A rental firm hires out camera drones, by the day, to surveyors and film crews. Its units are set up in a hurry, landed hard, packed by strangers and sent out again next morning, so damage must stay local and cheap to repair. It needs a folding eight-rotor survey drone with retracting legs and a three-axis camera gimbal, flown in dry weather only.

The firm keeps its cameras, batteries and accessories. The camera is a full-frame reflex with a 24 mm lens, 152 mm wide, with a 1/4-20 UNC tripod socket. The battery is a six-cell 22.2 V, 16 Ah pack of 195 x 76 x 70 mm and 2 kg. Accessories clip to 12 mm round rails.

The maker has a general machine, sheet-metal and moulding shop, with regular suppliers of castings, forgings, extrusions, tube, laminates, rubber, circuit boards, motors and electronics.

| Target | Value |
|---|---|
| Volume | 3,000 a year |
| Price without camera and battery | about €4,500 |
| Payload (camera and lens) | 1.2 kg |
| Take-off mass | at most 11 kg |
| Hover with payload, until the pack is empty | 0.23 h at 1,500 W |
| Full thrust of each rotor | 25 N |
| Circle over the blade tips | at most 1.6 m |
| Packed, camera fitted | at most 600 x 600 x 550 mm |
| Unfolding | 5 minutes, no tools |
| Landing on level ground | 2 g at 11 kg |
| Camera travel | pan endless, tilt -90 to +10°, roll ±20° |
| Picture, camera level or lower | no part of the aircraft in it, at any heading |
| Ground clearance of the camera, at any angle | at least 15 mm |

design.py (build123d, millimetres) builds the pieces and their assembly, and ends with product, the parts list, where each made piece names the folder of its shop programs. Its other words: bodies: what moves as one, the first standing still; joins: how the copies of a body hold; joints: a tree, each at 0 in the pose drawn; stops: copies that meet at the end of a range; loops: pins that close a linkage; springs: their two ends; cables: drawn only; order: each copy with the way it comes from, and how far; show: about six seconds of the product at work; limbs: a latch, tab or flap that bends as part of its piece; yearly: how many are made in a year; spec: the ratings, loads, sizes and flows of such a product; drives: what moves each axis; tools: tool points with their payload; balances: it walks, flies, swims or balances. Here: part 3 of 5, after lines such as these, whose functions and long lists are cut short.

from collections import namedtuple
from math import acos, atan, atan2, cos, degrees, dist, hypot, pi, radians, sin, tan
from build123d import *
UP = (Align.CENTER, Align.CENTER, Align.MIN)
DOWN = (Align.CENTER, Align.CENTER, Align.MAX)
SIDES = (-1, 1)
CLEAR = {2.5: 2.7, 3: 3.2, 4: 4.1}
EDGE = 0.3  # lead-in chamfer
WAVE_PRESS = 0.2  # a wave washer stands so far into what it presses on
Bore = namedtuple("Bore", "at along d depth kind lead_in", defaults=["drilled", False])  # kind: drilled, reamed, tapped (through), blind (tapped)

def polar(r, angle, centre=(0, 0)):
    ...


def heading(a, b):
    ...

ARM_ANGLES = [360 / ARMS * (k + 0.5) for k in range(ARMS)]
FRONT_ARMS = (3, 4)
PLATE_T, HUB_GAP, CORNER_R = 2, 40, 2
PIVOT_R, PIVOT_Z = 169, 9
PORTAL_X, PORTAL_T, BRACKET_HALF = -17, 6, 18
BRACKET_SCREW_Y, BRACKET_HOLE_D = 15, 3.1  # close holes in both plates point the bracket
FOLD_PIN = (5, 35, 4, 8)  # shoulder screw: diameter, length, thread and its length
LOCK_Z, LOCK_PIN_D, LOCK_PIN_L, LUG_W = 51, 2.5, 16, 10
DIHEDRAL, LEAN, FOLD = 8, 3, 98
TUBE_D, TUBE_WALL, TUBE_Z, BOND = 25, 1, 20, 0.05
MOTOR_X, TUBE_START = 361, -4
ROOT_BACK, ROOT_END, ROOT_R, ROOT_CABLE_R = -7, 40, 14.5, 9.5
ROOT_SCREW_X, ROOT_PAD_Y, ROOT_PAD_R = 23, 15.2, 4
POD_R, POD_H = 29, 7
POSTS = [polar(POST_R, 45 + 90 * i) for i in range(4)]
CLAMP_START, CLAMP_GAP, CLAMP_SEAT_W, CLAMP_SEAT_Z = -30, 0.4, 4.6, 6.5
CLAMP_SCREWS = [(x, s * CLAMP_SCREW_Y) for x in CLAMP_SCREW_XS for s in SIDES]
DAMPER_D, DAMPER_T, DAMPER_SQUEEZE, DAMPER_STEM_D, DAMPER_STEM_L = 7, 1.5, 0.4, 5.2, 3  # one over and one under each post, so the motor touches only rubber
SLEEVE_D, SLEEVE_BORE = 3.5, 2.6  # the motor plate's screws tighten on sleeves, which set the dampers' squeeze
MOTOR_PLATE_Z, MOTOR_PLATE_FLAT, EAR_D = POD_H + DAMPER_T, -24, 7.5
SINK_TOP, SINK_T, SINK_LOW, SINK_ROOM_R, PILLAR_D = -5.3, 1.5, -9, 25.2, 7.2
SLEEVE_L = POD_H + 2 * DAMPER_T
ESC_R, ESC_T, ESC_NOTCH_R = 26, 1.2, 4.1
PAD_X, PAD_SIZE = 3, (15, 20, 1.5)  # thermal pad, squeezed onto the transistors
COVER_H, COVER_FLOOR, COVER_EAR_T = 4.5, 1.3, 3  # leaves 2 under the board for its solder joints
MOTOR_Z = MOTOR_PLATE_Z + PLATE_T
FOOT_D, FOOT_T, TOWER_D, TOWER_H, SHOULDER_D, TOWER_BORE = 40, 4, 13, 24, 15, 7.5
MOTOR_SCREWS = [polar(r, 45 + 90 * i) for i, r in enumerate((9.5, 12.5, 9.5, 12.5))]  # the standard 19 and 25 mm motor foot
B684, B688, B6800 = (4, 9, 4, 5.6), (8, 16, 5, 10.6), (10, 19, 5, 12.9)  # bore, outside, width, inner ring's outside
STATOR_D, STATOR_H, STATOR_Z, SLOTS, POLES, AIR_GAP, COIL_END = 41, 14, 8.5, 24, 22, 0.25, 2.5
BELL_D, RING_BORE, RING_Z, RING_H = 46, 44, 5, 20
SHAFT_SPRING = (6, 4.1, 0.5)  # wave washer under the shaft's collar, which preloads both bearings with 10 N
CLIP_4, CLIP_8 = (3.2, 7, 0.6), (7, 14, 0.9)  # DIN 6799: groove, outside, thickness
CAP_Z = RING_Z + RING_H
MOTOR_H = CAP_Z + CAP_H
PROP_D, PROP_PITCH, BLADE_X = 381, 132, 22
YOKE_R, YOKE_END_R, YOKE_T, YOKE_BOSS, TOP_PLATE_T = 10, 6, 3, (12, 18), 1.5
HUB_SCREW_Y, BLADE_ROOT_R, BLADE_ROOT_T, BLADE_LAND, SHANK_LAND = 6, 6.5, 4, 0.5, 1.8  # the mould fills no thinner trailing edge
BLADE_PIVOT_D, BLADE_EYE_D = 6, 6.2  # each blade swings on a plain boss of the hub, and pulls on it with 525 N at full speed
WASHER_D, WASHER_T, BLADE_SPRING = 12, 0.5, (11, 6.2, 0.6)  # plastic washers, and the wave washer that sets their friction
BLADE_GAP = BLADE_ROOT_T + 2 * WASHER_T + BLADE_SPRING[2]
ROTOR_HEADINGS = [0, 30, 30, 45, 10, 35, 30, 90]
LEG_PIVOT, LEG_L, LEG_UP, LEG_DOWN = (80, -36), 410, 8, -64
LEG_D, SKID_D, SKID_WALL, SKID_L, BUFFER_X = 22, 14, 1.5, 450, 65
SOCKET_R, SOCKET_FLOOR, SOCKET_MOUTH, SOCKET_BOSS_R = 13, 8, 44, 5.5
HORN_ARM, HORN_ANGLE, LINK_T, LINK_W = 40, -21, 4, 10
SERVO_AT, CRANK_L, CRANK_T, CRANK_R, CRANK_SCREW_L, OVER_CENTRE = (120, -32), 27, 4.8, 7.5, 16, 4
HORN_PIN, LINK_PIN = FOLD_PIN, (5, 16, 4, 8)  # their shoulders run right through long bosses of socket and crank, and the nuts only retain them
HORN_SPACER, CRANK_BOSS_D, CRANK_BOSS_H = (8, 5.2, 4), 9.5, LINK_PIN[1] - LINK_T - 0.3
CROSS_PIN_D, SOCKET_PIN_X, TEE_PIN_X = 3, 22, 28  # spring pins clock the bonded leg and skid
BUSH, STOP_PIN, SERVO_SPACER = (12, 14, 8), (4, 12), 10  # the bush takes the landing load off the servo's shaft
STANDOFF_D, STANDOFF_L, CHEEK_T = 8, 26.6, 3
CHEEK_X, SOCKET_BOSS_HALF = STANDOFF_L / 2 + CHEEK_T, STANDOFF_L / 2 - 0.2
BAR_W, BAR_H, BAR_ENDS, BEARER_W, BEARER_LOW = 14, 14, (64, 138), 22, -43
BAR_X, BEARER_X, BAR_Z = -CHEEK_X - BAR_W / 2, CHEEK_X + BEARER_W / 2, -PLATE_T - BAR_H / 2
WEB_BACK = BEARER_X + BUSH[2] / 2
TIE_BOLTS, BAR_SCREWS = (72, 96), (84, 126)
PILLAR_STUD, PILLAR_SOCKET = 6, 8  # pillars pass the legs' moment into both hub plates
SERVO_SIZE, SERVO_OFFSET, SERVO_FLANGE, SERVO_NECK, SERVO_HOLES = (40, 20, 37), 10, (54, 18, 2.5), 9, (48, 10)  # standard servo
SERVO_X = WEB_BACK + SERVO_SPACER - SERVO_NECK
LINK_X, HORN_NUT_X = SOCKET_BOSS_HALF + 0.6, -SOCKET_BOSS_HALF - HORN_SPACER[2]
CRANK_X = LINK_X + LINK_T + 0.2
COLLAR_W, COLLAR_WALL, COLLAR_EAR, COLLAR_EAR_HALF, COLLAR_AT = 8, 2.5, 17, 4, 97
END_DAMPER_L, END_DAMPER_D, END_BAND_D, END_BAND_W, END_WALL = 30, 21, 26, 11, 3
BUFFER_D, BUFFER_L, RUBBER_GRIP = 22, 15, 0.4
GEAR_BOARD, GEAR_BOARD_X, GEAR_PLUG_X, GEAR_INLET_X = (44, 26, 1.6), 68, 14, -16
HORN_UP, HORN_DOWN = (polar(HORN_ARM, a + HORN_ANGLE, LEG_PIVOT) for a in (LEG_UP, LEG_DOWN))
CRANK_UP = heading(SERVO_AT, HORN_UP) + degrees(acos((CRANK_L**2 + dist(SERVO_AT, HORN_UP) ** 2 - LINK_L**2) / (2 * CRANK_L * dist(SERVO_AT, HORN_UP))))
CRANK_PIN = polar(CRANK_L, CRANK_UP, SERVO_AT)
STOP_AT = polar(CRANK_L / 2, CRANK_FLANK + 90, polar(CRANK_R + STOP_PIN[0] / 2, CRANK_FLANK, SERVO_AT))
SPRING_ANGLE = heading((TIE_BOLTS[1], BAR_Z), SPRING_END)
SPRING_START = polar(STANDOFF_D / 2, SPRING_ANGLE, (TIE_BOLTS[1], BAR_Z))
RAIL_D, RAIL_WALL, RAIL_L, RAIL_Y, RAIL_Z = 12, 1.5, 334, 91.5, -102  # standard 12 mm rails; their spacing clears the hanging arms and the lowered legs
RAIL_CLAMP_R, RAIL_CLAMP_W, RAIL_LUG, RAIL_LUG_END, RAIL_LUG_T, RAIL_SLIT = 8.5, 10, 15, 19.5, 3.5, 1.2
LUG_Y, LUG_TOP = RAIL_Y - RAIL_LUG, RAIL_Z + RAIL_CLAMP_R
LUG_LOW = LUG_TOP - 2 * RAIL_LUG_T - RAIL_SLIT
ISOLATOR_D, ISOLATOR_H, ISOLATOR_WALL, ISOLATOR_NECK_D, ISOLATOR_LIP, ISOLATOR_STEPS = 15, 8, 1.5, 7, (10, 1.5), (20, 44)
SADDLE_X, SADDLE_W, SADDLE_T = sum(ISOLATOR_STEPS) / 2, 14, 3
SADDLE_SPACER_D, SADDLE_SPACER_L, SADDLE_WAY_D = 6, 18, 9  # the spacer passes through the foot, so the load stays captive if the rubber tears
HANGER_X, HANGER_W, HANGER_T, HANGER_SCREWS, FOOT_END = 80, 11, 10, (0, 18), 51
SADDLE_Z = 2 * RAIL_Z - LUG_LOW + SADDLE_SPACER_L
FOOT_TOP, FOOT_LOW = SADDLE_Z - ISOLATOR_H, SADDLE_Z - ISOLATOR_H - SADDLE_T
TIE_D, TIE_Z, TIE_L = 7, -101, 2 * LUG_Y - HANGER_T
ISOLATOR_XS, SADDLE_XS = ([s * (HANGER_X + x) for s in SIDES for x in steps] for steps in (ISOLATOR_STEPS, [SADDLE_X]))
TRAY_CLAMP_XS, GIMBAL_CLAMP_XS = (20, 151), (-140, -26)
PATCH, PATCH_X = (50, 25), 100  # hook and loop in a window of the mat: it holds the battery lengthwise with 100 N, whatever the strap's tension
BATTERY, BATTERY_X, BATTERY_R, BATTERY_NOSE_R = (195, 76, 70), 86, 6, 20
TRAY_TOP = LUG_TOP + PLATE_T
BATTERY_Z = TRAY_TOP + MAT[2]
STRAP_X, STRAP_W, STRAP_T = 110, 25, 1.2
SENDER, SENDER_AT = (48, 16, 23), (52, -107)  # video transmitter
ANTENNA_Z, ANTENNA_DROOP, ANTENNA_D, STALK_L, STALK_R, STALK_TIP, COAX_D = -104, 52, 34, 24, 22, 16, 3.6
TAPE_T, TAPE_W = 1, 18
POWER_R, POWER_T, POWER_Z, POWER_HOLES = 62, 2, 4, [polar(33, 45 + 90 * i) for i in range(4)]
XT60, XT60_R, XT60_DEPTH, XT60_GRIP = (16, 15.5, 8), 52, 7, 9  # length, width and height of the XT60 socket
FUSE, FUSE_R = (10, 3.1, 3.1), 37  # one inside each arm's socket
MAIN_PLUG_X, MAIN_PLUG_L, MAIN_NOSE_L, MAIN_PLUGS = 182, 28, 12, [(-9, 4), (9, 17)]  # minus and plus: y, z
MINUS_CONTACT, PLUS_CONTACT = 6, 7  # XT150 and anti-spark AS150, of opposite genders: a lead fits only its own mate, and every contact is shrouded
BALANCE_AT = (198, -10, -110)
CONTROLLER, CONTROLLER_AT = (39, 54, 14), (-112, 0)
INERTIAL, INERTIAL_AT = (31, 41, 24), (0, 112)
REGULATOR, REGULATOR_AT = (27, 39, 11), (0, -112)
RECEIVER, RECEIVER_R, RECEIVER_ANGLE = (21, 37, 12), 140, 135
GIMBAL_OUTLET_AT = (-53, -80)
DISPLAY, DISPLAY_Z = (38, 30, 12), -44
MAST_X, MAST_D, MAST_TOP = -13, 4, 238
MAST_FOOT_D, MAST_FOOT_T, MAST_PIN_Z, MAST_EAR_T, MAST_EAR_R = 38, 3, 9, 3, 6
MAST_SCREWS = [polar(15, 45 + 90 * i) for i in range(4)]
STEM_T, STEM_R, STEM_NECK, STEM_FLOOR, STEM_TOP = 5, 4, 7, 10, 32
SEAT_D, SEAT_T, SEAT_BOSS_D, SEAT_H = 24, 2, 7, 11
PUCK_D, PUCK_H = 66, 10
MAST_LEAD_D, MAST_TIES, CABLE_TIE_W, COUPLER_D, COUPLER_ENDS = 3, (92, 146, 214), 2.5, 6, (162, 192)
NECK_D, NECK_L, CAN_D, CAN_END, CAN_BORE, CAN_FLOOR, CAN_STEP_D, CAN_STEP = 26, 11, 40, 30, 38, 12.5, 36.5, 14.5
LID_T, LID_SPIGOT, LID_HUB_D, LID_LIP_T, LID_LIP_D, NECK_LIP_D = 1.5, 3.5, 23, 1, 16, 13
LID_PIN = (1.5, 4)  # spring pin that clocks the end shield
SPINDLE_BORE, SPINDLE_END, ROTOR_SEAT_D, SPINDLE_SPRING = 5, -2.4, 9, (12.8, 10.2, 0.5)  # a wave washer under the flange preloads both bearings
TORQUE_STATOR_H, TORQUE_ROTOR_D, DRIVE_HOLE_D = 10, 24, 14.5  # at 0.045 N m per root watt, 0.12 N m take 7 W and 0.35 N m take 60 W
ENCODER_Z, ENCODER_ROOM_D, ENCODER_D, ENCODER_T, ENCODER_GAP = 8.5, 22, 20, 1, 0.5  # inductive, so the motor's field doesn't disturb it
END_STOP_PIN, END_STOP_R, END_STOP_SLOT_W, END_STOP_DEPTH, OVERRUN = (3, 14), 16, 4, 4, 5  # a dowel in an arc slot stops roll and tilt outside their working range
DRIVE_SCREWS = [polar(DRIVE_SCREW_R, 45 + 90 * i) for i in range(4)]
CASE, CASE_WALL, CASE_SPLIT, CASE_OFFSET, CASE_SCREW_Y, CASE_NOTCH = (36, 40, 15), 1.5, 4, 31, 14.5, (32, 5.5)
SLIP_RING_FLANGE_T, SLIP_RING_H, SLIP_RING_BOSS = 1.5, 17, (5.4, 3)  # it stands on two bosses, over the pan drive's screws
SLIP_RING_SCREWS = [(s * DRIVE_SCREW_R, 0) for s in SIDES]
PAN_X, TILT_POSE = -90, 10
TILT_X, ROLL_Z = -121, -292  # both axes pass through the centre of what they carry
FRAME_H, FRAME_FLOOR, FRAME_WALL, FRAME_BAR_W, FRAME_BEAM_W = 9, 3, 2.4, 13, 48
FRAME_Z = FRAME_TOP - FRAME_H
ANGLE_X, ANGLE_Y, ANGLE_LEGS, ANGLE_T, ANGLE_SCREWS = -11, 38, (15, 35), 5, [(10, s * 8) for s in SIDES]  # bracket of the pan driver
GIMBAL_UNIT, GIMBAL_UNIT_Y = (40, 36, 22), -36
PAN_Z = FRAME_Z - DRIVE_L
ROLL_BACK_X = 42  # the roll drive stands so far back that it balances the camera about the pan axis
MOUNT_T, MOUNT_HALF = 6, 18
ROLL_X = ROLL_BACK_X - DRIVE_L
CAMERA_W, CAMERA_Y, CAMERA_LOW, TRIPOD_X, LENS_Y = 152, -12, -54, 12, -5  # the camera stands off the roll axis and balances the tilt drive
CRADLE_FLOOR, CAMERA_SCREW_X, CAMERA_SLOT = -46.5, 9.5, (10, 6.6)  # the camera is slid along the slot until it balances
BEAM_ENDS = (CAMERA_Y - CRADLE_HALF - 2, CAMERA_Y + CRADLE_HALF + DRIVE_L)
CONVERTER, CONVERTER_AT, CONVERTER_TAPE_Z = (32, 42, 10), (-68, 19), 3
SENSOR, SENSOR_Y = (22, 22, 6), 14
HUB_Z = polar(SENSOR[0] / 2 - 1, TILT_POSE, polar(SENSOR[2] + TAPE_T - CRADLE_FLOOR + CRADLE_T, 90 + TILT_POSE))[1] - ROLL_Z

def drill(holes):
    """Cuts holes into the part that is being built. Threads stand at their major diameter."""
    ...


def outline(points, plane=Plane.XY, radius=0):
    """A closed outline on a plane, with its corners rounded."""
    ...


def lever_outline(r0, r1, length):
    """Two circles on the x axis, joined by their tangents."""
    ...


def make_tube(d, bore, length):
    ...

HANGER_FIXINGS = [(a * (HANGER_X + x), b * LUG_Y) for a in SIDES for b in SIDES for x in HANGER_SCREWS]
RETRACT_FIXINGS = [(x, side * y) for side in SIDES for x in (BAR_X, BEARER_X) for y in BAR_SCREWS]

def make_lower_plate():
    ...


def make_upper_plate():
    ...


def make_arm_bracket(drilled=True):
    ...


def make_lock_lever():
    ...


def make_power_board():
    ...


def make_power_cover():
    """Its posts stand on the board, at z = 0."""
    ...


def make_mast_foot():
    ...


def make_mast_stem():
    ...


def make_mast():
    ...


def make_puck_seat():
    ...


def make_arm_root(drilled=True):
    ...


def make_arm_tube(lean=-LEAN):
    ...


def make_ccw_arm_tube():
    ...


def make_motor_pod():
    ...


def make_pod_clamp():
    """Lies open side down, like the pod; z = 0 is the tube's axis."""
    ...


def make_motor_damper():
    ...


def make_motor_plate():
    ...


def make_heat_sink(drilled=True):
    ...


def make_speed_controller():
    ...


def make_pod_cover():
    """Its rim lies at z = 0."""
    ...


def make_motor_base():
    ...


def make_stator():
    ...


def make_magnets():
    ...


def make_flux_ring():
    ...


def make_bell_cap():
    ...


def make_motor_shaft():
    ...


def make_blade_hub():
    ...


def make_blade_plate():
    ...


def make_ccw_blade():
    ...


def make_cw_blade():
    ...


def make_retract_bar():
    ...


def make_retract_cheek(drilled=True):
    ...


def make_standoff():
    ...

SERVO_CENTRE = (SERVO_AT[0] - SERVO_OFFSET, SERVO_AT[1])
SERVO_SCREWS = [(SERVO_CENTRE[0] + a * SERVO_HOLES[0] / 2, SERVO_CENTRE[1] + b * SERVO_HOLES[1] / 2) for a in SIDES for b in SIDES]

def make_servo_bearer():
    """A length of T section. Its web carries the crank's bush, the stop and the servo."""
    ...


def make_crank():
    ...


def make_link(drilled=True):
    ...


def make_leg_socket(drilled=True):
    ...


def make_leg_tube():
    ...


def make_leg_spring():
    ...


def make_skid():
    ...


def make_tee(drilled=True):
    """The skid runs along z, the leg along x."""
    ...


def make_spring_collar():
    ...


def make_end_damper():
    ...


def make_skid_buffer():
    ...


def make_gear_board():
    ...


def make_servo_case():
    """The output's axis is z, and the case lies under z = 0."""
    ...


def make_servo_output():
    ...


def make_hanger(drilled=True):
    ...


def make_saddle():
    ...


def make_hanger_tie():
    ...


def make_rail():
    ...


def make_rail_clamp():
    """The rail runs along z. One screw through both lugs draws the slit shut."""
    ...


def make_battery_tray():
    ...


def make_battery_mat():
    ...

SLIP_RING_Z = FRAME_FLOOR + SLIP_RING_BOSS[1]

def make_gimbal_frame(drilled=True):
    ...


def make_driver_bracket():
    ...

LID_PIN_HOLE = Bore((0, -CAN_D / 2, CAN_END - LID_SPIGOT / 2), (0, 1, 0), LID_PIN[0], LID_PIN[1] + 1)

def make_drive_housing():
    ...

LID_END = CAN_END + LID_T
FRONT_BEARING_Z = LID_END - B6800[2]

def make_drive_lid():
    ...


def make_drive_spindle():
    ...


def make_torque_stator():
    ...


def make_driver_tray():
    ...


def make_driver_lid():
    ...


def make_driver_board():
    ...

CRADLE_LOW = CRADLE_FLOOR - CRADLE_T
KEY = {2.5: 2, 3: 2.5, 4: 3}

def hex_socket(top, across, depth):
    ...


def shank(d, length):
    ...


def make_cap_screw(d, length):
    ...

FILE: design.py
def make_button_screw(d, length):
    r, high = {2.5: (2.35, 1.4), 3: (2.85, 1.65), 4: (3.8, 2.2)}[d]  # ISO 7380
    with BuildPart() as part:
        revolve(outline([*shank(d, length), (r, 0), (r, 0.15 * high), (0.85 * r, 0.55 * high), (0.48 * r, high), (0, high)], Plane.XZ))
        hex_socket(high, KEY[d] - 0.5, 0.6 * high)
    return part.part


def make_crank_screw():
    with BuildPart() as part:  # ISO 7380-2, M3
        revolve(outline([*shank(3, CRANK_SCREW_L), (3.45, 0), (3.45, 0.7), (2.6, 0.7), (1.4, 1.65), (0, 1.65)], Plane.XZ))
        hex_socket(1.65, 2, 1)
    return part.part


def make_tapping_screw(d, length):
    r, high = 0.95 * d, 0.83 * d
    with BuildPart() as part:
        revolve(outline([(0, -length), (0.1 * d, -length), (d / 2, 0.8 * d - length), (d / 2, 0), (r, 0), (r, 0.58 * high), (0.66 * r, high), (0, high)], Plane.XZ))
        hex_socket(high, 0.7 * d, 0.5 * high)
    return part.part


def make_shoulder_screw(d, length, thread_d, thread_l, low_head=False):
    shoulder, head, high = d / 2 - 0.02, 0.8 * d, (0.3 if low_head else 0.6) * d
    with BuildPart() as part:
        revolve(outline([*[(r, z - length) for r, z in shank(thread_d, thread_l)], (shoulder, -length), (shoulder, 0), (head, 0), (head, high - EDGE), (head - EDGE, high),
                         (0, high)], Plane.XZ))
        hex_socket(high, KEY[thread_d] - 0.5, 0.6 * high)
    return part.part


def make_pillar():
    with BuildPart() as part:
        with BuildSketch():
            RegularPolygon(5.5 / 2, 6, major_radius=False)
        extrude(amount=HUB_GAP)
        revolve(outline([*shank(3, PILLAR_STUD), (0, 0)], Plane.XZ))
        drill([Bore((0, 0, HUB_GAP), (0, 0, -1), 3, PILLAR_SOCKET)])
    return part.part


def make_nut(d, locking=True):
    across, high, collar = {2.5: (5, 2, 0), 3: (5.5, 2.4, 4), 4: (7, 3.2, 5)}[d]  # ISO 4032 and ISO 10511
    with BuildPart() as part:
        with BuildSketch():
            RegularPolygon(across / 2, 6, major_radius=False)
        extrude(amount=high)
        if locking:
            with Locations((0, 0, high)):
                Cone(0.47 * across, 0.4 * across, collar - high, align=UP)
        Hole(d / 2)
    return part.part


def ball_row(bearing, play=0.0):
    """Section of the balls, which hold the rings together along the axis."""
    _, _, width, ring = bearing
    with BuildSketch(Plane.XZ) as sketch, Locations((ring / 2, width / 2)):
        Rectangle(0.5 + 2 * play, width / 4 + play)  # drawn as one ring
    return sketch.sketch


def make_inner_ring(bearing):
    bore, _, width, ring = bearing
    with BuildPart() as part:
        add(make_tube(ring, bore, width))
        chamfer(part.edges().filter_by(GeomType.CIRCLE).group_by(SortBy.RADIUS)[0], 0.15)
        revolve(ball_row(bearing, play=0.05), mode=Mode.SUBTRACT)  # raceway
    return part.part


def make_outer_ring(bearing):
    _, outside, width, ring = bearing
    with BuildPart() as part:
        add(make_tube(outside, ring + 0.1, width))
        chamfer(part.edges().filter_by(GeomType.CIRCLE).group_by(SortBy.RADIUS)[-1], 0.15)
        with Locations((0, 0, 0), (0, 0, width)):  # the shields lie back from the faces
            Cylinder(outside / 2 - 0.8, 0.6, mode=Mode.SUBTRACT)
        revolve(ball_row(bearing))
    return part.part


def make_e_clip(clip):
    groove, outside, thickness = clip
    with BuildPart() as part:
        add(make_tube(outside, groove, thickness))
        Box(outside, 0.8 * groove, thickness, align=(Align.MIN, Align.CENTER, Align.MIN), mode=Mode.SUBTRACT)
    return part.part


def make_wave_washer(d, bore, fitted):
    return make_tube(d, bore, fitted + WAVE_PRESS)  # without its waves


def make_dowel(d, length):
    with BuildPart() as part:
        Cylinder(d / 2, length, align=UP)
        chamfer(part.edges().filter_by(GeomType.CIRCLE), EDGE)
    return part.part


def make_spring_pin(d, length):
    """ISO 8752, as it sits in its hole."""
    with BuildPart() as part:
        Cylinder(d / 2, length)
        chamfer(part.edges().filter_by(GeomType.CIRCLE), 0.1 * d)
        Hole(0.3 * d)
        Box(d, 0.3, length, align=(Align.MAX, Align.CENTER, Align.CENTER), mode=Mode.SUBTRACT)
    return part.part


def make_bush():
    bore, outside, length = BUSH
    with BuildPart() as part:
        add(make_tube(outside, bore, length))
        chamfer(part.edges().filter_by(GeomType.CIRCLE), EDGE)
    return part.part


def make_grommet(hole, wall, bore):
    """The wall that it sits in lies under z = 0."""
    with BuildPart() as part:
        Cylinder(hole / 2, wall, align=DOWN)
        with Locations((0, 0, 0), (0, 0, -wall - 1)):
            Cylinder(0.59 * hole, 1, align=UP)
        Hole(bore / 2)
    return part.part


def make_isolator():
    """A hollow ball as it sits under its load, with a neck and a lip at each end."""
    lip_d, lip_t = ISOLATOR_LIP
    with BuildPart() as part:
        with BuildSketch(Plane.XZ):
            SlotOverall(ISOLATOR_D, ISOLATOR_H)
            Rectangle(lip_d, ISOLATOR_H)
            Rectangle(ISOLATOR_NECK_D, ISOLATOR_H + 2 * SADDLE_T)
            with GridLocations(0, ISOLATOR_H + 2 * SADDLE_T + lip_t, 1, 2):
                RectangleRounded(lip_d, lip_t, 0.5)
            SlotOverall(ISOLATOR_D - 2 * ISOLATOR_WALL, ISOLATOR_H - 2 * ISOLATOR_WALL, mode=Mode.SUBTRACT)
            Rectangle(ISOLATOR_NECK_D - 2 * ISOLATOR_WALL, 3 * ISOLATOR_H, mode=Mode.SUBTRACT)
            split(bisect_by=Plane.YZ)
        revolve()
    return part.part


def make_rail_plug():
    with BuildPart() as part:
        Cylinder(RAIL_D / 2, 3, align=UP)
        fillet(part.edges().sort_by(Axis.Z)[-1], 1.5)
        Cylinder((RAIL_D + RUBBER_GRIP) / 2 - RAIL_WALL, 8, align=DOWN)
        chamfer(part.edges().sort_by(Axis.Z)[0], 0.5)
    return part.part


def make_slip_ring():
    with BuildPart() as part:
        Cylinder(NECK_D / 2, SLIP_RING_FLANGE_T, align=UP)
        Cylinder(12.5 / 2, SLIP_RING_H, align=UP)
        Cylinder(SPINDLE_BORE / 2, SLIP_RING_H - 3, align=UP, mode=Mode.SUBTRACT)
        with Locations(*SLIP_RING_SCREWS):
            Hole(CLEAR[2.5] / 2)
    return part.part


def make_slip_ring_rotor():
    with BuildPart() as part, Locations((0, 0, SLIP_RING_H - 3.1)):
        Cylinder(SPINDLE_BORE / 2 - BOND, SLIP_RING_H + SLIP_RING_Z + 1, align=DOWN)
    return part.part


def make_module(size):
    """A cased electronic unit with a row of sockets in each side."""
    with BuildPart() as part:
        with BuildSketch():
            RectangleRounded(*size[:2], 2.5)
        extrude(amount=size[2])
        chamfer(part.edges().group_by(Axis.Z)[-1], 1)
        with Locations((0, 0, size[2] / 2)):
            with GridLocations(size[0], 0, 2, 1):
                Box(2, size[1] - 10, 4, mode=Mode.SUBTRACT)
            with GridLocations(0, size[1], 1, 2):
                Box(size[0] - 10, 2, 4, mode=Mode.SUBTRACT)
    return part.part


def make_pad(length, width, thickness=TAPE_T):
    with BuildPart() as part:
        Box(length, width, thickness, align=UP)
    return part.part


def xt60_outline(x, inset):
    """The keyed section of an XT60 connector."""
    w, low, high = XT60[1] / 2 - inset, inset, XT60[2] - inset
    return outline([(-w, low), (w - 2, low), (w, low + 2), (w, high - 2), (w - 2, high), (-w, high)], Plane.YZ.offset(x))


def make_arm_socket():
    with BuildPart() as part:
        extrude(xt60_outline(0, 0), XT60[0] / 2, both=True)
        extrude(xt60_outline(XT60[0] / 2, 0.8), -XT60_DEPTH, mode=Mode.SUBTRACT)
    return part.part


def make_arm_plug():
    with BuildPart() as part:
        extrude(xt60_outline(XT60[0] / 2, 0), XT60_GRIP)
        extrude(xt60_outline(XT60[0] / 2, 0.8), -XT60_DEPTH)
    return part.part


def main_grip(r):
    return [(r + 2, 0), (r + 2, MAIN_PLUG_L - 6), (r + 0.5, MAIN_PLUG_L), (0, MAIN_PLUG_L)]


def make_main_socket(contact):
    r = contact / 2
    with BuildPart() as part:
        revolve(outline([(0, 0), (r, 0), (r, -MAIN_NOSE_L), (r + 0.6, -MAIN_NOSE_L), (r + 1, 1 - MAIN_NOSE_L), (r + 1, 0), *main_grip(r)], Plane.XZ))
    return part.part


def make_main_plug(contact):
    """Its pin stands back inside the shroud."""
    r = contact / 2
    with BuildPart() as part:
        revolve(outline([(0, 2), (r - 0.5, 2), (r, 3), (r, MAIN_NOSE_L), (r + 1.1, MAIN_NOSE_L), (r + 1.1, 0), *main_grip(r)], Plane.XZ))
    return part.part


def make_balance_plug():
    with BuildPart() as part:
        Box(17, 4, 8)  # JST XH, seven ways
        with Locations((0, -2, 0)), GridLocations(12, 0, 2, 1):
            Box(1, 1.4, 6)
    return part.part


def make_coupler():
    with BuildPart() as part:
        Cylinder(COUPLER_D / 2, COUPLER_ENDS[1] - COUPLER_ENDS[0], align=UP)
        chamfer(part.edges().filter_by(GeomType.CIRCLE), 1)
    return part.part


def make_cable_tie():
    """Round the mast and the lead beside it."""
    with BuildPart() as part:
        with BuildSketch():
            add(lever_outline(MAST_D / 2 + 0.8, MAST_LEAD_D / 2 + 0.8, (MAST_D + MAST_LEAD_D) / 2))
            with Locations((-MAST_D / 2, 0)):
                RectangleRounded(3.5, 4, 0.5, align=(Align.MAX, Align.CENTER))
            add(lever_outline(MAST_D / 2, MAST_LEAD_D / 2, (MAST_D + MAST_LEAD_D) / 2), mode=Mode.SUBTRACT)
        extrude(amount=CABLE_TIE_W / 2, both=True)
    return part.part


def make_battery():
    with BuildPart() as part:
        Box(*BATTERY, align=UP)
        fillet(part.edges().filter_by(Axis.Y).group_by(Axis.X)[-1], BATTERY_NOSE_R)
        fillet([e for f in part.faces().filter_by(Axis.Y) for e in f.edges()] + list(part.edges().filter_by(Axis.Y).group_by(Axis.X)[0]), BATTERY_R)
    return part.part


def make_strap():
    """Round the battery and under the tray, whose underside is z = 0."""
    high = BATTERY_Z + BATTERY[2] - LUG_TOP
    with BuildPart() as part:
        for grow, mode in ((STRAP_T, Mode.ADD), (0, Mode.SUBTRACT)):
            with BuildSketch(Plane.YZ) as loop:
                with Locations((0, high / 2)):
                    Rectangle(BATTERY[1] + 2 * grow, high + 2 * grow)
                fillet(loop.vertices().group_by(Axis.Y)[-1], BATTERY_R + grow)
                fillet(loop.vertices().group_by(Axis.Y)[0], 1 + grow)
            extrude(amount=STRAP_W / 2, both=True, mode=mode)
        with BuildSketch(Plane.XZ.offset(BATTERY[1] / 2 + STRAP_T)), Locations((0, high - BATTERY_R - 4)):  # the tongue, laid back on itself
            Circle(STRAP_W / 2 - 0.5)
            with Locations((0, 4)):
                Rectangle(STRAP_W, STRAP_W, align=(Align.CENTER, Align.MIN), mode=Mode.SUBTRACT)
        extrude(amount=STRAP_T)
    return part.part


SENDER_TOP = LUG_TOP - 3
SMA_D, SMA_L = 6.35, 8  # SMA socket, 1/4-36


def make_video_sender():
    with BuildPart() as part:
        Box(*SENDER, align=DOWN)
        chamfer(part.edges().filter_by(Axis.X), 0.8)
        with Locations((8, -SENDER[1] / 2, -SENDER[2] / 2)), GridLocations(5.2, 0, 4, 1):  # vents
            Box(2, 4, 5, mode=Mode.SUBTRACT)
        with Locations((-4, -SENDER[1] / 2, -SENDER[2] / 2)):  # seam
            Box(0.8, 1, SENDER[2], mode=Mode.SUBTRACT)
        with Locations(Plane((SENDER[0] / 2, 0, ANTENNA_Z - SENDER_TOP), z_dir=(1, 0, 0))):
            Cylinder(SMA_D / 2, SMA_L, align=UP)
    return part.part


def make_antenna():
    r = ANTENNA_D / 2
    with BuildPart() as part:
        with BuildLine(Plane.XZ) as stalk:
            straight = Line((SMA_L + 2, 0), (STALK_L, 0))
            bend = JernArc(straight @ 1, straight % 1, STALK_R, -ANTENNA_DROOP)
            PolarLine(bend @ 1, STALK_TIP, -ANTENNA_DROOP)
        with BuildSketch(Plane.YZ.offset(SMA_L + 2)):
            Circle(2.3)
            Circle(COAX_D / 2, mode=Mode.SUBTRACT)
        sweep(path=stalk.line)
        with BuildSketch(Plane.YZ.offset(2)):
            RegularPolygon(4, 6, major_radius=False)
        extrude(amount=SMA_L + 2)
        drill([Bore((0, 0, 0), (1, 0, 0), SMA_D, SMA_L), Bore((0, 0, 0), (1, 0, 0), COAX_D, SMA_L + 4)])
        tip = stalk.line.vertices().sort_by(Axis.X)[-1].center()
        droop = Vector(cos(radians(ANTENNA_DROOP)), 0, -sin(radians(ANTENNA_DROOP)))
        with BuildSketch(Plane(tip, x_dir=droop, z_dir=(0, -1, 0))):  # radome
            with BuildLine():
                neck = Polyline((18, 0), (-2, 0), (-2, 3.5), (2, 4.5), (6, r - 1), (7, r), (10, r))
                dome = TangentArc(neck @ 0, neck @ 1, tangent=(0, 1))
            make_face()
            with Locations((8.5, r), dome @ 0.75):  # seam of its halves, and the ring on its crown
                Circle(0.5, mode=Mode.SUBTRACT)
        revolve(axis=Axis(tip, droop))
    return part.part

def make_puck():
    r = PUCK_D / 2
    with BuildPart() as part:
        with BuildSketch(Plane.XZ):
            with BuildLine():
                rim = Polyline((0, PUCK_H), (0, 0), (r - 12, 0), (r - 1, 3), (r, 4), (r, 6.5), (r - 2, 8))
                TangentArc(rim @ 0, rim @ 1, tangent=(1, 0))
            make_face()
        revolve()
    return part.part


PRISM = [(-26, 20), (46, 20), (46, 48), (35, 61), (8, 62), (-19, 57), (-26, 42)]
EYECUP = [(44, 30), (53, 31), (57, 36), (51, 48), (44, 48)]


def make_camera():
    """A full-frame reflex with a 24 mm lens, which looks along -x."""
    front, back, shoulder = -8, 47, 36
    with BuildPart() as part:
        with Locations(((front + back) / 2, 0, CAMERA_LOW)):
            Box(back - front, CAMERA_W, shoulder - CAMERA_LOW, align=UP)
        fillet(part.edges().filter_by(Axis.Z), 14)
        fillet(part.edges().group_by(Axis.Z)[-1], 11)
        fillet(part.edges().group_by(Axis.Z)[0], 7)
        with BuildPart() as grip:
            with Locations((-3, CAMERA_W / 2 - 20, CAMERA_LOW + 1)):
                Box(54, 36, 82, align=UP)
            fillet(grip.edges(), 13)
        with BuildPart() as prism:
            extrude(outline(PRISM, Plane.XZ.offset(-LENS_Y), 12), 27, both=True)
            fillet([e for f in prism.faces().filter_by(Axis.Y) for e in f.edges()], 11)
        extrude(outline(EYECUP, Plane.XZ.offset(-LENS_Y), 2), 18, both=True)
        with Locations((20, LENS_Y, 60)):  # hot shoe
            Box(20, 20, 3.5, align=UP)
        with Locations((24, 20 - CAMERA_W / 2, shoulder - 2)):  # mode dial
            Cylinder(11, 8, align=UP)
        with Locations((back, LENS_Y, -14)):  # screen
            Box(1.6, 72, 50, mode=Mode.SUBTRACT)
        lens = [(0, 0), (0, 36), (-25, 36), (-26, 32), (-32, 34), (-54, 34), (-54, 35), (-72, 35), (-72, 33), (-81, 33), (-81, 28), (-76, 22), (-79, 0)]
        revolve(outline(lens, Plane((0, LENS_Y, -8))), Axis((0, LENS_Y, -8), (1, 0, 0)))
        drill([Bore((TRIPOD_X, LENS_Y, CAMERA_LOW), (0, 0, 1), 6.35, 7)])  # tripod socket, 1/4-20 UNC
    return part.part


def make_camera_screw():
    with BuildPart() as part:
        revolve(outline([*shank(6.35, 8), (6, 0), (6, 2.5), (5, 3.5), (0, 3.5)], Plane.XZ))
        hex_socket(3.5, 4, 2.5)
    return part.part


# ---------------------------------------------------------------- Places

X, Y, Z = Vector(1, 0, 0), Vector(0, 1, 0), Vector(0, 0, 1)
FLIP = Rot(X=180)


def aim(at, z_dir, x_dir=None):
    return Plane(at, x_dir=x_dir, z_dir=z_dir).location


HUB = Pos(0, 0, HUB_Z)
STATIONS = [HUB * Rot(Z=a) * Pos(PIVOT_R, 0) for a in ARM_ANGLES]
LOCKS = [f * Pos(PORTAL_X, 0, LOCK_Z) for f in STATIONS]
ROOTS = [f * Pos(0, 0, PIVOT_Z) * Rot(Y=-DIHEDRAL) for f in STATIONS]
PODS = [f * Pos(MOTOR_X, 0, TUBE_Z) * Rot(X=SIDES[k % 2] * LEAN) for k, f in enumerate(ROOTS)]
MOTORS = [f * Pos(0, 0, MOTOR_Z) for f in PODS]
MOTOR_BEARINGS = [f * Pos(0, 0, z) for f in MOTORS for z in (0, TOWER_H - B684[2])]
ROTORS = [f * Rot(Z=turn - a) for f, turn, a in zip(MOTORS, ROTOR_HEADINGS, ARM_ANGLES)]
PROPS = [f * Pos(0, 0, MOTOR_H) for f in ROTORS]
BLADES = [f * Rot(Z=a) * Pos(BLADE_X, 0, YOKE_T + WASHER_T + BLADE_ROOT_T / 2) for f in PROPS for a in (0, 180)]
POWER_TOP = POWER_Z + POWER_T
OUTLETS = [HUB * Rot(Z=a) * Pos(XT60_R, 0, POWER_TOP) for a in ARM_ANGLES]
MAST_FOOT = HUB * Pos(MAST_X, 0, HUB_GAP + PLATE_T)
MAST = MAST_FOOT * Pos(0, 0, MAST_PIN_Z)
MAST_EAR_Y = STEM_T / 2 + MAST_EAR_T - 0.05
RECEIVER_PLACE = HUB * Rot(Z=RECEIVER_ANGLE) * Pos(RECEIVER_R, 0)
AVIONICS = [HUB * Pos(CONTROLLER_AT), HUB * Pos(INERTIAL_AT), HUB * Pos(REGULATOR_AT), RECEIVER_PLACE]
ON_TAPE = Pos(0, 0, TAPE_T)


def layer(side, x=0.0, thickness=0.0):
    """A retract's plane (outboard, up), for a piece that lies from x to x + thickness."""
    return HUB * aim((x + (thickness if side < 0 else 0), 0, 0), X * side, Y * side)


def on_servo(side, x, way, turn=0.0):
    """A piece on a servo's axis, which points to the tail (1) or the nose (-1)."""
    y, z = polar(1, turn)
    return HUB * aim((x, side * SERVO_AT[0], SERVO_AT[1]), X * way, (0, side * y, z))


def lengthwise(side, x, at, way):
    """A fastener of a retract at (outboard, up), with its head toward the tail (1) or the nose (-1)."""
    return HUB * aim((x, side * at[0], at[1]), X * way)


LEGS = [layer(s) * Pos(LEG_PIVOT) * Rot(Z=LEG_UP) for s in SIDES]
SKIDS = [f * Pos(LEG_L, 0) * Rot(Z=180) for f in LEGS]
COLLARS = [f * aim((COLLAR_AT, 0, 0), X, -Z) for f in LEGS]
GEAR_BOARD_PLACE = HUB * aim((GEAR_BOARD_X, -SERVO_CENTRE[0] - SERVO_SIZE[0] / 2, SERVO_AT[1]), -Y, X)
HANGERS = [HUB * Pos(a * HANGER_X, b * LUG_Y) * Rot(Z=90 - 90 * a) for a in SIDES for b in SIDES]
DISPLAY_PLACE = HUB * aim((-HANGER_X - HANGER_W / 2, -LUG_Y, DISPLAY_Z), -X, Z)
CLAMP_XS = [*SADDLE_XS, *TRAY_CLAMP_XS, *GIMBAL_CLAMP_XS]


def lugs(xs, z):
    return [HUB * Pos(x, s * LUG_Y, z) for x in xs for s in SIDES]


FRAME = HUB * Pos(PAN_X, 0, FRAME_Z)
PAN_HUB = HUB * Pos(PAN_X, 0, PAN_Z)
DRIVES = [FRAME * aim((0, 0, 0), -Z, X), HUB * aim((ROLL_BACK_X, 0, ROLL_Z), -X, Z), HUB * aim((TILT_X, BEAM_ENDS[1], ROLL_Z), -Y, X)]
SPINDLES = [f * Rot(Z=turn) for f, turn in zip(DRIVES, (0, 0, TILT_POSE))]
MOUNTS = [DRIVES[1] * FLIP * Rot(Z=180), DRIVES[2] * FLIP]
DRIVER_BRACKET = FRAME * aim((ANGLE_X, ANGLE_Y, 0), Y, X)
CASES = [DRIVER_BRACKET * aim((0, CASE[0] / 2 + 0.2, 0), -X, -Y), *[f * Pos(CASE_OFFSET, 0, MOUNT_T) * Rot(Z=turn) for f, turn in zip(MOUNTS, (180, 0))]]
BEAM = HUB * aim((ROLL_X, 0, ROLL_Z), -X, Y)
IDLER = HUB * aim((TILT_X, BEAM_ENDS[0], ROLL_Z), -Y, X)
CRADLE = HUB * Pos(TILT_X, CAMERA_Y, ROLL_Z) * Rot(Y=-TILT_POSE)
CAMERA = CRADLE * Pos(CAMERA_SCREW_X - TRIPOD_X, 0, CRADLE_FLOOR - CAMERA_LOW)
GIMBAL_UNIT_PLACE = FRAME * Pos(0, GIMBAL_UNIT_Y, FRAME_FLOOR)
CONVERTER_PLACE = IDLER * Pos(CONVERTER_AT[0] - TILT_X, CONVERTER_TAPE_Z, MOUNT_T)
SENSOR_PLACE = CRADLE * Pos(0, SENSOR_Y, CRADLE_LOW) * FLIP
GIMBAL_OUTLET = HUB * aim((*GIMBAL_OUTLET_AT, -PLATE_T), -Z, Y)
SENDER_PLACE = HUB * Pos(*SENDER_AT, SENDER_TOP)
ANTENNA_PLACE = SENDER_PLACE * Pos(SENDER[0] / 2, 0, ANTENNA_Z - SENDER_TOP)

if __name__ == "__main__":
    bracket, lever, root, tube, pod, pod_clamp = make_arm_bracket(), make_lock_lever(), make_arm_root(), make_arm_tube(), make_motor_pod(), make_pod_clamp()
    damper, motor_plate, sink, esc, pod_cover = make_motor_damper(), make_motor_plate(), make_heat_sink(), make_speed_controller(), make_pod_cover()
    base, stator, magnets, flux_ring, cap, shaft = make_motor_base(), make_stator(), make_magnets(), make_flux_ring(), make_bell_cap(), make_motor_shaft()
    blade_hub, blade_plate, ccw_blade, cw_blade = make_blade_hub(), make_blade_plate(), make_ccw_blade(), make_cw_blade()
    bar, cheek, standoff, bearer, crank, link = make_retract_bar(), make_retract_cheek(), make_standoff(), make_servo_bearer(), make_crank(), make_link()
    pillar, bush, stop_pin, servo_spacer, crank_screw = make_pillar(), make_bush(), make_dowel(*STOP_PIN), make_tube(6, CLEAR[3], SERVO_SPACER), make_crank_screw()
    leg_socket, leg_tube, skid, tee, collar, spring = make_leg_socket(), make_leg_tube(), make_skid(), make_tee(), make_spring_collar(), make_leg_spring()
    end_damper, buffer, servo_case, servo_output = make_end_damper(), make_skid_buffer(), make_servo_case(), make_servo_output()
    hanger, tie, rail, rail_clamp, isolator = make_hanger(), make_hanger_tie(), make_rail(), make_rail_clamp(), make_isolator()
    housing, lid, spindle, torque_stator = make_drive_housing(), make_drive_lid(), make_drive_spindle(), make_torque_stator()
    torque_rotor = make_tube(TORQUE_ROTOR_D, ROTOR_SEAT_D + BOND, TORQUE_STATOR_H)
    encoder_ring, encoder_head = make_tube(ENCODER_D, ROTOR_SEAT_D + BOND, ENCODER_T), make_tube(ENCODER_ROOM_D - 2 * BOND, ROTOR_SEAT_D + 1.5, ENCODER_T)
    lid_pin, end_stop, spindle_spring = make_spring_pin(*LID_PIN), make_dowel(*END_STOP_PIN), make_wave_washer(*SPINDLE_SPRING)
    driver_tray, driver_lid, driver_board = make_driver_tray(), make_driver_lid(), make_driver_board()
    arm_socket, arm_plug, arm_fuse, spacer = make_arm_socket(), make_arm_plug(), make_pad(*FUSE), make_tube(6, CLEAR[3], POWER_Z)
    inner, outer = ({b: ring(b) for b in (B684, B688, B6800)} for ring in (make_inner_ring, make_outer_ring))
    cap_screw = {size: make_cap_screw(*size) for size in [(2.5, 6), (2.5, 8), (2.5, 10), (2.5, 16), (3, 12), (3, 16), (3, 25), (3, 30), (4, 16), (4, 40)]}
    button = {size: make_button_screw(*size) for size in [(2.5, 6), (2.5, 8), (2.5, 20), (2.5, 25), (3, 6), (3, 8), (3, 10), (3, 14), (3, 16), (3, 20), (3, 35)]}
    lock_nut, plain_nut = {d: make_nut(d) for d in (3, 4)}, make_nut(2.5, locking=False)
    clamp_screw, cover_screw, link_pin = make_tapping_screw(2.2, 13), make_tapping_screw(2.9, 16), make_shoulder_screw(*LINK_PIN, low_head=True)
    washer, lock_pin, small_clip, large_clip = make_tube(WASHER_D, BLADE_EYE_D, WASHER_T), make_dowel(LOCK_PIN_D, LOCK_PIN_L), make_e_clip(CLIP_4), make_e_clip(CLIP_8)
    thermal_pad, tape, cable_tie, long_pin = make_pad(*PAD_SIZE), make_pad(TAPE_W, TAPE_W), make_cable_tie(), make_shoulder_screw(*FOLD_PIN)
    root_grommet = make_grommet(2 * ROOT_CABLE_R, TUBE_START - ROOT_BACK, 16)
    sleeve, ccw_tube = make_tube(SLEEVE_D, SLEEVE_BORE, SLEEVE_L), make_ccw_arm_tube()
    leg_pin, skid_pin, horn_spacer = make_spring_pin(CROSS_PIN_D, 26), make_spring_pin(CROSS_PIN_D, 18), make_tube(*HORN_SPACER)
    saddle, saddle_spacer, rail_plug = make_saddle(), make_tube(SADDLE_SPACER_D, CLEAR[3], SADDLE_SPACER_L), make_rail_plug()
    blade_spring, shaft_spring = make_wave_washer(*BLADE_SPRING), make_wave_washer(*SHAFT_SPRING)

    assembly = Compound(children=[
        HUB * Pos(0, 0, -PLATE_T) * make_lower_plate(),  # Lower plate-1
        HUB * Pos(0, 0, HUB_GAP) * make_upper_plate(),  # Upper plate-1
        *[f * bracket for f in STATIONS],  # Arm bracket
        *[f * Pos(PORTAL_X, s * BRACKET_SCREW_Y, -PLATE_T) * FLIP * button[3, 8] for f in STATIONS for s in SIDES],  # Lower plate screw
        *[f * Pos(PORTAL_X, s * BRACKET_SCREW_Y, HUB_GAP + PLATE_T) * button[3, 8] for f in STATIONS for s in SIDES],  # Upper plate screw
        *[f * lever for f in LOCKS],  # Lock lever
        *[f * aim((0, -LOCK_PIN_L / 2, 0), Y) * lock_pin for f in LOCKS],  # Lock pin
        *[f * aim((0, -FOLD_PIN[1] / 2, PIVOT_Z), -Y) * long_pin for f in STATIONS],  # Fold screw
        *[f * aim((0, FOLD_PIN[1] / 2, PIVOT_Z), Y) * lock_nut[4] for f in STATIONS],  # Fold nut
        HUB * Pos(0, 0, POWER_Z) * make_power_board(),  # Power board-1
        *[HUB * Pos(p) * spacer for p in POWER_HOLES],  # Board spacer
        HUB * Pos(0, 0, POWER_TOP) * make_power_cover(),  # Power cover-1
        *[HUB * Pos(*p, -PLATE_T) * FLIP * cover_screw for p in POWER_HOLES],  # Power cover screw
        *[f * Pos(FUSE_R - XT60_R, 0) * arm_fuse for f in OUTLETS],  # Arm fuse
        *[f * arm_socket for f in OUTLETS],  # Arm socket
        *[f * arm_plug for f in OUTLETS],  # Arm plug
        HUB * aim((MAIN_PLUG_X, *MAIN_PLUGS[0]), -X) * make_main_socket(MINUS_CONTACT),  # Minus socket-1
        HUB * aim((MAIN_PLUG_X, *MAIN_PLUGS[0]), X) * make_main_plug(MINUS_CONTACT),  # Minus plug-1
        HUB * aim((MAIN_PLUG_X, *MAIN_PLUGS[1]), X) * make_main_socket(PLUS_CONTACT),  # Plus socket-1
        HUB * aim((MAIN_PLUG_X, *MAIN_PLUGS[1]), -X) * make_main_plug(PLUS_CONTACT),  # Plus plug-1
        AVIONICS[0] * ON_TAPE * make_module(CONTROLLER),  # Flight controller-1
        AVIONICS[1] * ON_TAPE * make_module(INERTIAL),  # Inertial unit-1
        AVIONICS[2] * ON_TAPE * make_module(REGULATOR),  # Power module-1
        AVIONICS[3] * ON_TAPE * make_module(RECEIVER),  # Receiver-1
        DISPLAY_PLACE * ON_TAPE * make_module(DISPLAY),  # Telemetry unit-1
        GIMBAL_UNIT_PLACE * ON_TAPE * make_module(GIMBAL_UNIT),  # Gimbal controller-1
        CONVERTER_PLACE * Pos(0, CONVERTER_AT[1], TAPE_T) * make_module(CONVERTER),  # Video converter-1
        GEAR_BOARD_PLACE * ON_TAPE * make_gear_board(),  # Gear board-1
        SENSOR_PLACE * ON_TAPE * make_module(SENSOR),  # Gimbal sensor-1
        GIMBAL_OUTLET * ON_TAPE * arm_socket,  # Gimbal socket-1
        GIMBAL_OUTLET * ON_TAPE * arm_plug,  # Gimbal plug-1
        *[f * tape for f in (*AVIONICS, DISPLAY_PLACE, GIMBAL_UNIT_PLACE, CONVERTER_PLACE, GEAR_BOARD_PLACE * Pos((TAPE_W - GEAR_BOARD[0]) / 2 + 2, 0), SENSOR_PLACE, GIMBAL_OUTLET)],  # Foam tape
        MAST_FOOT * make_mast_foot(),  # Mast foot-1
        *[MAST_FOOT * Pos(*p, MAST_FOOT_T) * cap_screw[2.5, 8] for p in MAST_SCREWS],  # Mast foot screw
        *[MAST_FOOT * Pos(*p, -PLATE_T) * FLIP * plain_nut for p in MAST_SCREWS],  # Mast foot nut
        MAST * aim((0, -MAST_EAR_Y, 0), -Y) * cap_screw[3, 16],  # Mast screw-1
        MAST * aim((0, MAST_EAR_Y, 0), Y) * lock_nut[3],  # Mast nut-1
        MAST * make_mast_stem(),  # Mast stem-1
        MAST * Pos(0, 0, STEM_FLOOR) * make_mast(),  # Mast-1
        HUB * Pos(MAST_X, 0, MAST_TOP - SEAT_H) * make_puck_seat(),  # Puck seat-1
        HUB * Pos(MAST_X, 0, MAST_TOP) * make_puck(),  # Satellite puck-1
        HUB * Pos(MAST_X + (MAST_D + COUPLER_D) / 2, 0, COUPLER_ENDS[0]) * make_coupler(),  # Lead coupler-1
        *[HUB * Pos(MAST_X, 0, z) * cable_tie for z in MAST_TIES],  # Cable tie

        *[f * root for k, f in enumerate(ROOTS) if k not in FRONT_ARMS],  # Arm root
        *[ROOTS[k] * root for k in FRONT_ARMS],  # Front arm root
        *[f * aim((TUBE_START, 0, TUBE_Z), X) * root_grommet for f in ROOTS],  # Root grommet
        *[f * aim((TUBE_START, 0, TUBE_Z), X, -Z) * tube for f in ROOTS[::2]],  # Arm tube
        *[f * aim((TUBE_START, 0, TUBE_Z), X, -Z) * ccw_tube for f in ROOTS[1::2]],  # CCW arm tube
        *[f * aim((ROOT_SCREW_X, -ROOT_PAD_Y, TUBE_Z), -Y) * button[3, 35] for f in ROOTS],  # Root screw
        *[f * aim((ROOT_SCREW_X, ROOT_PAD_Y, TUBE_Z), Y) * lock_nut[3] for f in ROOTS],  # Root nut
        *[f * pod for k, f in enumerate(PODS) if k not in FRONT_ARMS],  # Motor pod
        *[PODS[k] * pod for k in FRONT_ARMS],  # Front motor pod
        *[f * FLIP * pod_clamp for f in PODS],  # Pod clamp
        *[f * FLIP * Pos(*p, CLAMP_SEAT_Z) * clamp_screw for f in PODS for p in CLAMP_SCREWS],  # Pod clamp screw
        *[f * Pos(p) * end * damper for f in PODS for end in (Pos(0, 0, POD_H), FLIP) for p in POSTS],  # Motor damper
        *[f * Pos(*p, -DAMPER_T) * sleeve for f in PODS for p in POSTS],  # Damper sleeve
        *[f * Pos(0, 0, MOTOR_PLATE_Z) * motor_plate for f in PODS],  # Motor plate
        *[f * Pos(p) * cap_screw[2.5, 16] for f in MOTORS for p in POSTS],  # Motor plate screw
        *[f * sink for f in PODS],  # Heat sink
        *[f * Pos(PAD_X, 0, SINK_TOP - SINK_T) * FLIP * thermal_pad for f in PODS],  # Thermal pad
        *[f * Pos(0, 0, SINK_LOW - ESC_T) * esc for f in PODS],  # Speed controller
        *[f * Pos(0, 0, SINK_LOW) * pod_cover for f in PODS],  # Pod cover
        *[f * Pos(*p, SINK_LOW - COVER_EAR_T) * FLIP * cap_screw[2.5, 6] for f in PODS for p in POSTS],  # Pod cover screw
        *[f * base for f in MOTORS],  # Motor base
        *[f * Pos(*p, -PLATE_T) * FLIP * button[3, 6] for f in MOTORS for p in MOTOR_SCREWS],  # Motor screw
        *[f * Pos(0, 0, STATOR_Z) * stator for f in MOTORS],  # Stator
        *[f * outer[B684] for f in MOTOR_BEARINGS],  # Motor bearing outer
        *[f * inner[B684] for f in MOTOR_BEARINGS],  # Motor bearing inner
        *[f * shaft for f in ROTORS],  # Motor shaft
        *[f * FLIP * small_clip for f in ROTORS],  # Shaft clip
        *[f * Pos(0, 0, TOWER_H) * shaft_spring for f in ROTORS],  # Shaft wave washer
        *[f * Pos(0, 0, CAP_Z) * cap for f in ROTORS],  # Bell cap
        *[f * Pos(0, 0, RING_Z) * flux_ring for f in ROTORS],  # Flux ring
        *[f * Pos(0, 0, STATOR_Z) * magnets for f in ROTORS],  # Rotor magnets
        *[f * blade_hub for f in PROPS],  # Propeller hub
        *[f * Pos(0, 0, YOKE_T + BLADE_GAP) * blade_plate for f in PROPS],  # Propeller plate
        *[f * Pos(0, s * HUB_SCREW_Y, YOKE_T + BLADE_GAP + TOP_PLATE_T) * button[3, 16] for f in PROPS for s in SIDES],  # Propeller screw
        *[f * Pos(s * BLADE_X, 0, YOKE_T + BLADE_GAP + TOP_PLATE_T) * button[3, 10] for f in PROPS for s in SIDES],  # Blade screw
        *[f * Pos(0, 0, z) * washer for f in BLADES for z in (-BLADE_ROOT_T / 2 - WASHER_T, BLADE_ROOT_T / 2)],  # Blade washer
        *[f * Pos(0, 0, BLADE_ROOT_T / 2 + WASHER_T) * blade_spring for f in BLADES],  # Blade wave washer
        *[f * cw_blade for i, f in enumerate(BLADES) if i // 2 % 2 == 0],  # CW propeller blade
        *[f * ccw_blade for i, f in enumerate(BLADES) if i // 2 % 2 == 1],  # CCW propeller blade

        *[layer(s, BAR_X) * bar for s in SIDES],  # Retract bar
        *[layer(s, BEARER_X) * bearer for s in SIDES],  # Servo bearer
        *[HUB * Pos(p) * pillar for p in RETRACT_FIXINGS],  # Hub pillar
        *[HUB * Pos(*p, HUB_GAP + PLATE_T) * button[3, 8] for p in RETRACT_FIXINGS],  # Pillar screw
        *[layer(s, x, CHEEK_T) * cheek for s in SIDES for x in (-CHEEK_X, STANDOFF_L / 2)],  # Retract cheek
        *[layer(s) * Pos(u, BAR_Z) * standoff for s in SIDES for u in TIE_BOLTS],  # Retract standoff
        *[lengthwise(s, BAR_X - BAR_W / 2, (u, BAR_Z), -1) * cap_screw[3, 25] for s in SIDES for u in TIE_BOLTS],  # Bar bolt
        *[lengthwise(s, BEARER_X + BEARER_W / 2, (u, BAR_Z), 1) * cap_screw[3, 30] for s in SIDES for u in TIE_BOLTS],  # Bearer bolt
        *[lengthwise(s, WEB_BACK, SERVO_AT, -1) * bush for s in SIDES],  # Crank bush
        *[lengthwise(s, WEB_BACK, STOP_AT, -1) * stop_pin for s in SIDES],  # Stop pin
        *[lengthwise(s, WEB_BACK, p, 1) * servo_spacer for s in SIDES for p in SERVO_SCREWS],  # Servo spacer
        *[on_servo(s, SERVO_X, -1) * servo_case for s in SIDES],  # Servo case
        *[on_servo(s, SERVO_X, -1, CRANK_UP) * servo_output for s in SIDES],  # Servo output
        *[lengthwise(s, SERVO_X + SERVO_NECK + SERVO_FLANGE[2], p, 1) * button[3, 20] for s in SIDES for p in SERVO_SCREWS],  # Servo screw
        *[on_servo(s, CRANK_X, 1, CRANK_UP) * crank for s in SIDES],  # Crank
        *[lengthwise(s, CRANK_X, SERVO_AT, -1) * crank_screw for s in SIDES],  # Crank screw
        *[layer(s, LINK_X, LINK_T) * Pos(HORN_UP) * Rot(Z=heading(HORN_UP, CRANK_PIN)) * link for s in SIDES],  # Link
        *[lengthwise(s, CRANK_X + CRANK_BOSS_H - LINK_PIN[1], CRANK_PIN, -1) * link_pin for s in SIDES],  # Crank pin
        *[lengthwise(s, CRANK_X + CRANK_BOSS_H, CRANK_PIN, 1) * lock_nut[4] for s in SIDES],  # Crank pin nut
        *[lengthwise(s, HORN_NUT_X + HORN_PIN[1], HORN_UP, 1) * long_pin for s in SIDES],  # Horn pin
        *[lengthwise(s, HORN_NUT_X, HORN_UP, 1) * horn_spacer for s in SIDES],  # Horn spacer
        *[lengthwise(s, HORN_NUT_X, HORN_UP, -1) * lock_nut[4] for s in SIDES],  # Horn nut
        *[lengthwise(s, -CHEEK_X, LEG_PIVOT, -1) * cap_screw[4, 40] for s in SIDES],  # Leg bolt
        *[lengthwise(s, CHEEK_X, LEG_PIVOT, 1) * lock_nut[4] for s in SIDES],  # Leg nut
        *[f * leg_socket for f in LEGS],  # Leg socket
        *[f * aim((SOCKET_FLOOR, 0, 0), X, -Z) * leg_tube for f in LEGS],  # Leg tube
        *[f * aim((x, 0, 0), Y) * leg_pin for f in LEGS for x in (SOCKET_PIN_X, LEG_L - TEE_PIN_X)],  # Leg pin
        *[f * collar for f in COLLARS],  # Leg collar
        *[f * aim((-COLLAR_EAR_HALF, COLLAR_EAR, 0), -X) * button[3, 14] for f in COLLARS],  # Collar screw
        *[f * aim((COLLAR_EAR_HALF, COLLAR_EAR, 0), X) * lock_nut[3] for f in COLLARS],  # Collar nut
        *[layer(s) * aim((*SPRING_START, 0), (*polar(1, SPRING_ANGLE), 0)) * spring for s in SIDES],  # Leg spring
        *[f * tee for f in SKIDS],  # Tee
        *[f * Pos(0, 0, -SKID_L / 2) * skid for f in SKIDS],  # Skid
        *[f * aim((0, 0, 0), Y) * skid_pin for f in SKIDS],  # Skid pin
        *[f * Pos(0, 0, s * BUFFER_X) * buffer for f in SKIDS for s in SIDES],  # Skid buffer
        *[f * aim((0, 0, s * (SKID_L / 2 + END_WALL - END_DAMPER_L / 2)), Z * s) * end_damper for f in SKIDS for s in SIDES],  # End damper

        *[f * hanger for f in HANGERS],  # Hanger
        *[HUB * Pos(p) * button[3, 8] for p in HANGER_FIXINGS],  # Hanger screw
        *[HUB * aim((a * HANGER_X, 0, TIE_Z), Y) * tie for a in SIDES],  # Hanger tie
        *[HUB * aim((a * HANGER_X, b * (LUG_Y + HANGER_T / 2), TIE_Z), Y * b) * button[3, 16] for a in SIDES for b in SIDES],  # Tie screw
        *[f * isolator for f in lugs(ISOLATOR_XS, FOOT_TOP + ISOLATOR_H / 2)],  # Isolator
        *[f * saddle for f in lugs(SADDLE_XS, SADDLE_Z)],  # Saddle plate
        *[f * FLIP * saddle_spacer for f in lugs(SADDLE_XS, SADDLE_Z)],  # Saddle spacer
        *[f * button[3, 35] for f in lugs(SADDLE_XS, SADDLE_Z + SADDLE_T)],  # Isolator screw
        *[f * FLIP * lock_nut[3] for f in lugs(SADDLE_XS, RAIL_Z - RAIL_CLAMP_R)],  # Isolator nut
        *[HUB * aim((-RAIL_L / 2, s * RAIL_Y, RAIL_Z), X) * rail for s in SIDES],  # Rail
        *[HUB * aim((x, s * RAIL_Y, RAIL_Z), X * (s if x in SADDLE_XS else -s), Y * -s) * rail_clamp for x in CLAMP_XS for s in SIDES],  # Rail clamp
        *[HUB * aim((end * RAIL_L / 2, s * RAIL_Y, RAIL_Z), X * end) * rail_plug for s in SIDES for end in SIDES],  # Rail plug
        HUB * Pos(0, 0, LUG_TOP) * make_battery_tray(),  # Battery tray-1
        *[f * button[3, 16] for f in lugs(TRAY_CLAMP_XS, TRAY_TOP)],  # Tray screw
        *[f * FLIP * lock_nut[3] for f in lugs(TRAY_CLAMP_XS, LUG_LOW)],  # Tray nut
        HUB * Pos(BATTERY_X, 0, TRAY_TOP) * make_battery_mat(),  # Tray mat-1
        HUB * Pos(PATCH_X, 0, TRAY_TOP) * make_pad(*PATCH),  # Hook tape-1
        HUB * Pos(PATCH_X, 0, BATTERY_Z) * FLIP * make_pad(*PATCH),  # Loop tape-1
        HUB * Pos(BATTERY_X, 0, BATTERY_Z) * make_battery(),  # Battery-1
        HUB * Pos(STRAP_X, 0, LUG_TOP) * make_strap(),  # Strap-1
        HUB * Pos(BALANCE_AT) * Rot(Y=45) * make_balance_plug(),  # Balance plug-1
        SENDER_PLACE * Pos(-4, 0) * make_pad(36, SENDER[1] - 2, LUG_TOP - SENDER_TOP),  # Transmitter tape-1
        SENDER_PLACE * make_video_sender(),  # Video transmitter-1
        ANTENNA_PLACE * make_antenna(),  # Antenna-1

        *[f * standoff for f in lugs(GIMBAL_CLAMP_XS, LUG_LOW - STANDOFF_L / 2)],  # Gimbal post
        *[f * button[3, 16] for f in lugs(GIMBAL_CLAMP_XS, LUG_TOP)],  # Post screw
        *[f * FLIP * button[3, 16] for f in lugs(GIMBAL_CLAMP_XS, FRAME_Z)],  # Frame screw
        FRAME * make_gimbal_frame(),  # Gimbal frame-1
        DRIVER_BRACKET * make_driver_bracket(),  # Driver bracket-1
        *[FRAME * Pos(ANGLE_X + x, ANGLE_Y + y, FRAME_FLOOR) * button[3, 8] for x, y in ANGLE_SCREWS],  # Driver bracket screw
        FRAME * Pos(0, 0, SLIP_RING_Z) * make_slip_ring(),  # Slip ring-1
        FRAME * Pos(0, 0, SLIP_RING_Z) * make_slip_ring_rotor(),  # Slip ring rotor-1
        *[FRAME * Pos(*p, SLIP_RING_Z + SLIP_RING_FLANGE_T) * button[2.5, 6] for p in SLIP_RING_SCREWS],  # Slip ring screw
        *[FRAME * Pos(*p, FRAME_FLOOR) * cap_screw[2.5, 8] for p in DRIVE_SCREWS],  # Pan drive screw
        *[f * housing for f in DRIVES],  # Drive housing
        *[f * lid for f in DRIVES],  # Drive end shield
        *[f * aim(LID_PIN_HOLE.at, Y) * Pos(0, 0, LID_PIN[1] / 2) * lid_pin for f in DRIVES],  # End shield pin
        *[f * Pos(0, END_STOP_R, CAN_END - LID_SPIGOT) * end_stop for f in DRIVES[1:]],  # Gimbal stop pin
        *[f * spindle for f in SPINDLES],  # Drive spindle
        *[f * outer[B688] for f in DRIVES],  # Rear bearing outer
        *[f * inner[B688] for f in DRIVES],  # Rear bearing inner
        *[f * Pos(0, 0, FRONT_BEARING_Z) * outer[B6800] for f in DRIVES],  # Front bearing outer
        *[f * Pos(0, 0, FRONT_BEARING_Z) * inner[B6800] for f in DRIVES],  # Front bearing inner
        *[f * FLIP * large_clip for f in DRIVES],  # Spindle clip
        *[f * Pos(0, 0, LID_END) * spindle_spring for f in DRIVES],  # Spindle wave washer
        *[f * Pos(0, 0, CAN_STEP) * torque_stator for f in DRIVES],  # Gimbal stator
        *[f * Pos(0, 0, CAN_STEP) * torque_rotor for f in DRIVES],  # Gimbal rotor
        *[f * Pos(0, 0, ENCODER_Z) * encoder_head for f in DRIVES],  # Encoder head
